**Hand-over note: slot nut, M8**

I visited a supplier of aluminium profile frames for benches, machine guards and conveyors. Their fitters often add a bracket or panel after the frame is bolted up. They want an M8 slot nut that gives a thread wherever it is needed and waits there for the screw.

**What it must fit (given)**
- Slot I8 of 40 mm profiles: mouth 8.2 mm wide, lips 4.5 mm thick.
- Behind the lips, a room 20 mm wide and 7.75 mm deep with round corners, narrowing at 45 degrees to a floor 8.5 mm wide.
- Standard M8 x 1.25 screws, entering from the mouth. The attached part lies flat on the profile on both sides of the slot.

**What it must do**
- Go in by hand through the mouth, anywhere along a closed frame, with a push of no more than 10 N.
- Stay where it is put in an upright slot, even an oily one.
- Not turn when the fitter starts the screw with a push of up to 12 N.
- Carry a working pull of 4,000 N and tightening to 20 Nm.
- Be no longer than 25 mm, to fit gaps between parts already mounted. The thread's axis must reach within 8 mm of a corner.
- Arrive as one unit that cannot fall apart in the bag or the hand.
- Resist rust in indoor workshops with damp air. Fitters handle it with bare fingers.

**Business**
About 500,000 a year. It is a cheap consumable, bought by the hundred, and cost decides the order. Nobody will service it.

**Who makes it**
A small-parts metal shop that also coils springs. It has no rotary transfer machine, and its saw cannot hold pieces as short as a single nut.

**Design reasoning**

Heights below are measured from the nut's front, the side that faces the screw. The back faces the slot's floor.

## What the slot and the fitter ask

1. **Three load cases set the sizes.**
   - The working pull is 4,000 N. I design for 5,000 N.
   - Tightening to 20 Nm gives about 20 / (0.2 x 0.008) = 12,500 N in the screw. I set the upper limit at 25 Nm, or 15,600 N.
   - Before the screw bites, its push drives the nut away from the lips. Until the nut meets the slot's floor, only a sprung ball in the nut's back resists that.

## Getting a wide nut through a narrow mouth

2. **The nut rolls in about its long axis.** One long edge goes in first, then the nut turns a quarter turn.
   - A nut that drops in flat and turns about the screw must be under 8.2 mm wide. An M8 thread is 8.0 mm across its root, so at most 0.1 mm of metal would remain on each side.
   - A rolled nut only needs its height to pass the mouth. I make that 7.2 mm and the width 12.9 mm.

3. **The back is a bell, not a flat.** The crest has a radius of 4.8 mm and the flanks slope at 52 degrees.
   - Seated, the crest is 6.6 mm below the lips, where the slot is only 8.5 + 2 x 1.15 = 10.8 mm wide. A flat-backed bar 12.9 mm wide would not fit.
   - Cut to 10.8 mm, a flat-backed bar would keep only 0.9 mm of flat bearing under each lip. The bell keeps (12.9 - 8.2) / 2 - 0.4 = 1.95 mm.
   - I estimate just over 0.1 mm of clearance through the quarter turn. This must be tried in real profiles.

4. **A step on the front centres the nut and stops it turning.** It is 7.8 mm wide and 0.6 mm high. With 0.4 mm of play over a length of 22 mm, the nut can turn about 1 degree. The thread's root nicks the step's sides, because it is 0.2 mm wider than the step.

## Thread and ball in 22 mm

5. **The thread sits at one end and the ball at the other.** Their axes are 6.5 mm from the near end and 5 mm from the far end, so 10.5 mm apart. With the thread in the middle and the same spacing, the nut would be 2 x 15.5 = 31 mm long, over the 25 mm limit. The offset also brings the thread close to a corner.

6. **The thread uses the height there is.** It is complete all round from the top of the step, at 0.6 mm, to the flanks, at about 5.1 mm. That is 4.5 mm. At 5,000 N its shear is about 5,000 / (π x 8 x 4.5 x 0.875) = 51 MPa. A 12 mm, 118 degree countersink on the back lets the drill, coming from the front, break out inside a cone instead of on the curved crest.

7. **The body is cold-drawn C45, hardened and tempered at the thread's end only.** As drawn, its yield is about 500 MPa. I estimate 290 MPa in the cheeks beside the thread at 5,000 N, still to be tested. That is enough for the pull but not for tightening, which asks for 290 x 15,600 / 5,000 = 905 MPa at my limit of 25 Nm.
   - The thread's end is brought to 340 to 380 HV. That is a tensile strength of at least about 1,100 MPa, and tempered steel yields at about 85% of it, or 935 MPa. Zinc plating can make harder steel brittle.
   - The ball's end stays soft, as hardened steel would not let me close metal over the ball.

## Keeping the nut up and the ball in

8. **The ball is 5 mm and stands 1.6 mm above the crest.** The gap from crest to floor is 7.75 - 6.6 = 1.15 mm, so the floor presses the ball in by 0.45 mm. With the same stand-out, a 4 mm ball would have its widest point at 6.80 mm, above the flank metal at its pocket's edge before staking (6.74 mm), so a rim could hardly close over it there. The 5 mm ball's widest point is at 6.30 mm, below the edge at 6.47 mm.

9. **The spring must hold the nut yet give way to a thumb.** It has 0.5 mm wire, an outside diameter of 4.8 mm, two active coils of four and a free length of 6 mm.
   - The rate is 70,000 x 0.5⁴ / (8 x 4.3³ x 2) = 3.4 N/mm.
   - That gives about 5.7 N at rest, 7.3 N in the slot and 11 N with the ball flush.
   - When the screw's push tips the thread's end onto the floor, the ball goes in 0.26 mm further and gives 8.2 N. A push of 12 N at the hole's edge asks for 12 x 10.5 / 17 = 7.4 N. Wire of 0.45 mm over a 0.8 mm pocket floor would give only 5.7 N.
   - Flush, the spring is 2.74 mm long, against 2.5 mm solid. A pocket floor 0.25 mm thicker than the chosen 0.5 mm would make it go solid first.
   - Solid, it carries 12 N, and its shear is 8 x 12 x 4.3 / (π x 0.5³) = 1,050 MPa. That is about 53% of the wire's strength of some 2,000 MPa, under the 56% usual for cold-coiled springs, so it should take no set.

10. **The body's own metal retains the ball.** A pressed-in sleeve would be one more piece to buy. Instead a hollow punch, ground to the curve of the back, sinks a ring 0.25 mm deep round the 5.1 mm pocket. The rim closes over the ball by 0.17 mm a side along the crest, but only 0.03 mm on the flanks.

## Making half a million

- **Bar:** 500,000 x 22 mm is 11 km a year, which pays for a drawing die. The section then needs no machining.
- **Strips:** the saw cannot hold one nut, so it cuts strips 142 mm long. Each gives six nuts and leaves 10 mm for parting. The countersinks and flat-bottomed pockets are cut as a row in one clamping.
- **Blanks:** parted off, then drilled, chamfered and tapped from the flat front in a bowl-fed jig. The hole goes right through.
- **Hardening:** an induction coil heats the thread's end alone. It is quenched, then tempered to 340 to 380 HV, before the finish.
- **Finish:** tumbled for bare fingers, then barrel zinc plated. The tap is oversize to leave room for the coat, and the pocket is rinsed and dried.
- **Spring:** coiled cold from stainless 301 wire, with closed, unground ends, and stress relieved.
- **Bought:** the ball, a catalogue size in hardened stainless 420.

## Assembly from the back

1. Lay the body in a nest, back up, and blow out the pocket.
2. Drop in the spring, then the ball.
3. Hold the ball down and stake the rim.
4. Press and release the ball, gauge the thread, and bag.

## Check against the brief

- **Entry through the mouth, 10 N at most: to be tested.** On edge, the nut and free ball measure 8.8 mm, so the mouth presses the ball in by 0.6 mm. The lip meets the ball about 40 degrees from its top, so 5.7 N x tan 40° gives about 4.8 N before friction.
- **Stays put in an upright, oily slot: met by calculation.** With friction of 0.05 at ball and shoulders, 2 x 0.05 x 7.3 N = 0.7 N, against a weight of 0.08 N.
- **No turning at a 12 N push: to be tested.** The thread's end tips onto the floor, but the ball's end keeps its step in the mouth up to about 8.2 N x 17 / 6.5 = 21 N, for a push on the thread's axis. A harder push can free it, and so can a lighter one that lands on the side of the hole nearer the ball: at the hole's edge, anything over 8.2 N x 17 / 10.5 = 13 N. That is little more than 12 N, so each batch of springs must be checked to give at least 7.4 N when pressed to 6 - 8.2 / 3.4 = 3.6 mm, their length in the tipped nut.
- **4,000 N pull: to be tested.** The stress estimate leaves a margin in the cheeks, but the edge where the hole meets the shoulders may bed in.
- **20 Nm: to be tested, and missed by the sum for an oiled screw.** Thread shear is about 126 MPa. The offset thread loads the near end most, so the aluminium lips will bed in there; trials must show how much clamping force that costs. Scaled to 12,500 N, the cheeks' estimate is 290 x 2.5 = 725 MPa. The steel as drawn would yield there at 500 MPa; the hardened end should hold to about 935 MPa. That is only 3% above the 905 MPa at my own limit of 25 Nm, too little to rely on with an estimated stress. Oil on the threads can also lower the torque factor from 0.2 to about 0.15. Then 20 Nm gives 20 / (0.15 x 0.008) = 16,700 N and about 970 MPa, over the yield. Before release, either the cheeks must get more metal, or the buyer must agree to 15 Nm for oiled screws, which gives the same 12,500 N as 20 Nm dry. The quarter turn leaves hardly any room for more height, but the thread's axis can move from 6.5 to 8 mm from the near end on a nut 23.5 mm long, with the stress and the ball's hold worked out again. The hardened end adds a heat treatment to the cost. The ball's end must stay soft for staking, so trials must show that the hardening stops within the 10.5 - 8 / 2 - 6.6 / 2 = 3.2 mm between the thread and the 6.6 mm staked ring, and that the cheeks then stand 25 Nm. The nut can't be released before they do.
- **Length 25 mm, thread within 8 mm of a corner: met,** at 22 and 6.5 mm.
- **Cannot fall apart: to be tested.** The 0.03 mm hold on the flanks is the weak place, so the punch needs regular checks.
- **Rust: to be tested.** Staking follows plating and may crack the zinc in the ring.
- **Bare fingers: to be tested.** Tumbling breaks the cut edges, but the rim is staked afterwards and must be felt for burrs.
- **Fits M8 screws and slot I8: to be tested.** The seated nut fits the sizes given, but rolling it in still needs its trial. A clearly narrower floor would force entry from the slot's end.
- **Cheap: not costed.** Cost decides the order, so a price per hundred, with hardening, plating and staking, must be worked out before release.

Two limits go to the user. The screw's tip must stay clear of the slot's floor, and the attached part must back both lips, because unbacked lips raise the stress in the nut a good deal.

design.py (build123d, millimetres) builds the pieces and their assembly, and ends with product, the parts list, where each made piece names the folder of its shop programs. Its other words: bodies: what moves as one, the first standing still; joints: a tree, each at 0 in the pose drawn; stops: copies that meet at the end of a range; springs: their two ends; order: each copy with the way it comes from, and how far; show: about six seconds of the product at work; stands: false if it is held, hung or bolted down; mounted: what a wall, door or bench holds; set: formed after fitting; part_of: the larger machine; yearly: how many are made in a year; spec: the ratings, loads, sizes and flows of such a product.

FILE: design.py
"""Roll-in slot nut M8 with a spring ball, for slot I8 of 40 mm aluminium profiles."""
from math import cos, radians, sqrt, tan

from build123d import *


# Drawn bar: it lies on its stepped front, back up, and starts at x = 0.
# Slot I8 has a mouth of 8.2 and lips of 4.5; its room, 20 x 7.75, has round corners and narrows at 45 degrees to a floor 8.5 wide.
# The section enters edge first, and clears lips and walls by over 0.1 all through the quarter turn.
LENGTH = 22
WIDTH = 12.9
HEIGHT = 7.2
CREST_R = 4.8
FLANK_ANGLE = 52  # to the front
LAND_R = 1
EDGE_R = 0.4
STEP_W = 7.8
STEP_H = 0.6
STEP_R = 0.2

# Thread: ISO metric M8, 6H after plating, through; for a pull of 5000 N, tightened to 25 Nm at most
THREAD_X = 6.5
THREAD_D = 8
PITCH = 1.25
SINK_D = 12  # on the crest
SINK_ANGLE = 118
LEAD_IN_D = THREAD_D  # the chamfer where the screw enters ends at the thread's root, to spare the step's sides

# Ball and its pocket
BALL_X = 17
BALL_D = 5
STAND_OUT = 1.6  # above the crest; the floor of slot I8 presses it in by 0.45
POCKET_D = 5.1
FLOOR = 0.5  # under the pocket; thicker by 0.25, it would make the spring go solid before the ball is level with the crest

# Staked rim: the hollow punch's face is ground to the curve of the back, so it bites equally deep all round.
# The metal from its dent closes over the ball, by 0.17 a side on the crest and 0.03 on the flanks.
DENT_D = 6.6  # on the crest
DENT_DEPTH = 0.25
DENT_TAPER = 18
RIM_D = 5.4  # the punch's bore
RIM_SADDLE_R = 6.5  # the rim is level with the crest, and is squeezed up by 0.2 on the flanks
LIP_ANGLE = 15  # from the pocket's wall into the ball's seat

# Spring: 5.7 N at rest, 7.3 N in the slot and 11 N with the ball level with the crest.
# At the ball's end it keeps the step in the slot's mouth while the screw is started with a push of up to 13 N, even at the hole's edge.
WIRE = 0.5
SPRING_D = 4.8
ACTIVE_COILS = 2  # of four, solid at 2.5
FREE_LENGTH = 6

BALL_Z = HEIGHT + STAND_OUT - BALL_D / 2
SEAT_Z = BALL_Z + WIRE / 2 - sqrt((BALL_D + WIRE) ** 2 - (SPRING_D - WIRE) ** 2) / 2  # the ball lies in the round end coil
FITTED_LENGTH = SEAT_Z - FLOOR
THREAD_END_Z = HEIGHT - (SINK_D - THREAD_D) / 2 / tan(radians(SINK_ANGLE / 2))
APEX_Z = HEIGHT - CREST_R + CREST_R / cos(radians(FLANK_ANGLE))
LAND_Z = APEX_Z - WIDTH / 2 * tan(radians(FLANK_ANGLE))


def make_blank():
    """The body as drilled, tapped and cut off, with its pocket still open."""
    side = [(STEP_W / 2, 0, STEP_R), (STEP_W / 2, STEP_H, STEP_R), (WIDTH / 2, STEP_H, EDGE_R), (WIDTH / 2, LAND_Z, LAND_R)]
    corners = [*side, (0, APEX_Z, CREST_R), *[(-y, z, radius) for y, z, radius in reversed(side)]]
    with BuildPart() as blank:
        with BuildSketch(Plane.YZ) as section:
            Polygon(*[(y, z) for y, z, _ in corners], align=None)
            for y, z, radius in corners:
                fillet(section.vertices().sort_by_distance((y, z, 0))[0], radius)
        extrude(amount=LENGTH)
        with Locations((THREAD_X, 0, HEIGHT)):
            CounterSinkHole(THREAD_D / 2, SINK_D / 2, counter_sink_angle=SINK_ANGLE)
        with Locations((BALL_X, 0, HEIGHT)):
            Hole(POCKET_D / 2, HEIGHT - FLOOR)
    return blank.part


def make_body():
    """The body once the punch has sunk a ring round the pocket and closed the rim over the ball."""
    ball_axis = Axis((BALL_X, 0, 0), (0, 0, 1))
    through_ball = Plane.XZ.shift_origin((BALL_X, 0, 0))
    taper = (HEIGHT - SEAT_Z) * tan(radians(DENT_TAPER))
    lean = (HEIGHT - BALL_Z) * tan(radians(LIP_ANGLE))
    with BuildPart() as dent:
        with BuildSketch(through_ball):
            Polygon((0, SEAT_Z), (DENT_D / 2 - taper, SEAT_Z), (DENT_D / 2, HEIGHT), (0, HEIGHT), align=None)
        revolve(axis=ball_axis)
        with BuildSketch(Plane.YZ):
            with Locations((0, HEIGHT - DENT_DEPTH - CREST_R)):
                Circle(CREST_R)
        extrude(amount=LENGTH, mode=Mode.SUBTRACT)
    with BuildPart() as rim:
        with BuildSketch(through_ball):
            Polygon((POCKET_D / 2, SEAT_Z), (RIM_D / 2, SEAT_Z), (RIM_D / 2, HEIGHT),
                    (POCKET_D / 2 - lean, HEIGHT), (POCKET_D / 2, BALL_Z), align=None)
            with Locations((0, BALL_Z)):
                Circle(BALL_D / 2, mode=Mode.SUBTRACT)
        revolve(axis=ball_axis)
        with BuildSketch(Plane.YZ):
            with Locations((0, HEIGHT - RIM_SADDLE_R)):
                Circle(RIM_SADDLE_R)
        extrude(amount=LENGTH, mode=Mode.INTERSECT)
    with BuildPart() as body:
        add(make_blank())
        add(dent.part, mode=Mode.SUBTRACT)
        add(rim.part)
    return body.part


def make_spring():
    """Compression spring between the pocket's floor and the ball, at its fitted length."""
    with BuildPart() as spring:
        with BuildSketch():
            Circle(SPRING_D / 2)
            Circle(SPRING_D / 2 - WIRE, mode=Mode.SUBTRACT)
        extrude(amount=FITTED_LENGTH)
        fillet(spring.edges().group_by(Axis.Z)[-1].sort_by(SortBy.RADIUS)[0], WIRE / 2)
    return spring.part


def make_ball():
    """Hardened stainless ball, ISO 3290."""
    with BuildPart() as ball:
        Sphere(BALL_D / 2)
    return ball.part


if __name__ == "__main__":
    assembly = Compound(children=[
        Location((0, 0, 0)) * make_body(),  # Body-1
        Location((BALL_X, 0, FLOOR)) * make_spring(),  # Spring-1
        Location((BALL_X, 0, BALL_Z)) * make_ball(),  # Ball-1
    ])

product = {
    "name": "Roll-in slot nut M8 with spring ball, slot I8",
    "yearly": 500000,
    "part_of": "aluminium profile frame",
    "stands": False,
    "mounted": ["Body-1"],  # held only by its two shoulders, under the lips of the profile's slot
    "pieces": {
        # C45 as cold drawn, with a yield of 500 MPa: the cheeks beside the thread see 290 MPa at the rated pull, on lips that the clamped part backs
        # For tightening, the thread's end is hardened and tempered to 340 to 380 HV; the ball's end stays soft for staking
        "Body": {"folder": "body", "material": "steel C45", "finish": "zinc steel", "set": True,
                 "threads": [{"male": False, "d": THREAD_D, "pitch": PITCH, "from": [THREAD_X, 0, 0], "to": [THREAD_X, 0, THREAD_END_Z]}]},
        "Spring": {"folder": "spring", "material": "stainless spring steel 301", "finish": "stainless steel"},
        "Ball": {"bought": f"BALL {BALL_D}", "material": "stainless steel 420", "finish": "polished stainless steel"},
    },
    "bodies": {"nut": ["Body-1", "Spring-1"], "ball": ["Ball-1"]},
    # In use the stroke ends when the slot's floor meets the crest; a pin could press the ball 0.2 further, onto the solid spring, which takes no set
    "joints": [{"name": "press", "type": "slide", "on": "nut", "moves": "ball",
                "at": [BALL_X, 0, BALL_Z], "axis": [0, 0, -1], "range": [0, STAND_OUT]}],
    "stops": [{"joint": "press", "at": 0, "between": ["Ball-1", "Body-1"]}],
    "springs": [{"copy": "Spring-1", "from": ["nut", [BALL_X, 0, FLOOR]], "to": ["ball", [BALL_X, 0, SEAT_Z]]}],
    "order": [
        {"put": ["Body-1"]},
        {"put": ["Spring-1"], "from": [0, 0, 1], "travel": 10},
        {"put": ["Ball-1"], "from": [0, 0, 1], "travel": 10},  # it is held down while the rim is staked
    ],
    "show": [
        {"move": {"press": STAND_OUT}, "seconds": 2},
        {"move": {"press": 0}, "seconds": 1},
        {"move": {"press": STAND_OUT}, "seconds": 2},
        {"move": {"press": 0}, "seconds": 1},
    ],
    "spec": {
        "size": [LENGTH, WIDTH, HEIGHT + STAND_OUT],
        "grams": 8.5,
        "mates": [["Body-1", "M8"], ["Body-1", "slot nut I8"]],
        "loads": [{"on": "Body-1", "newtons": 5000, "way": [0, 0, -1], "at": [THREAD_X, 0, HEIGHT / 2]}],
    },
}
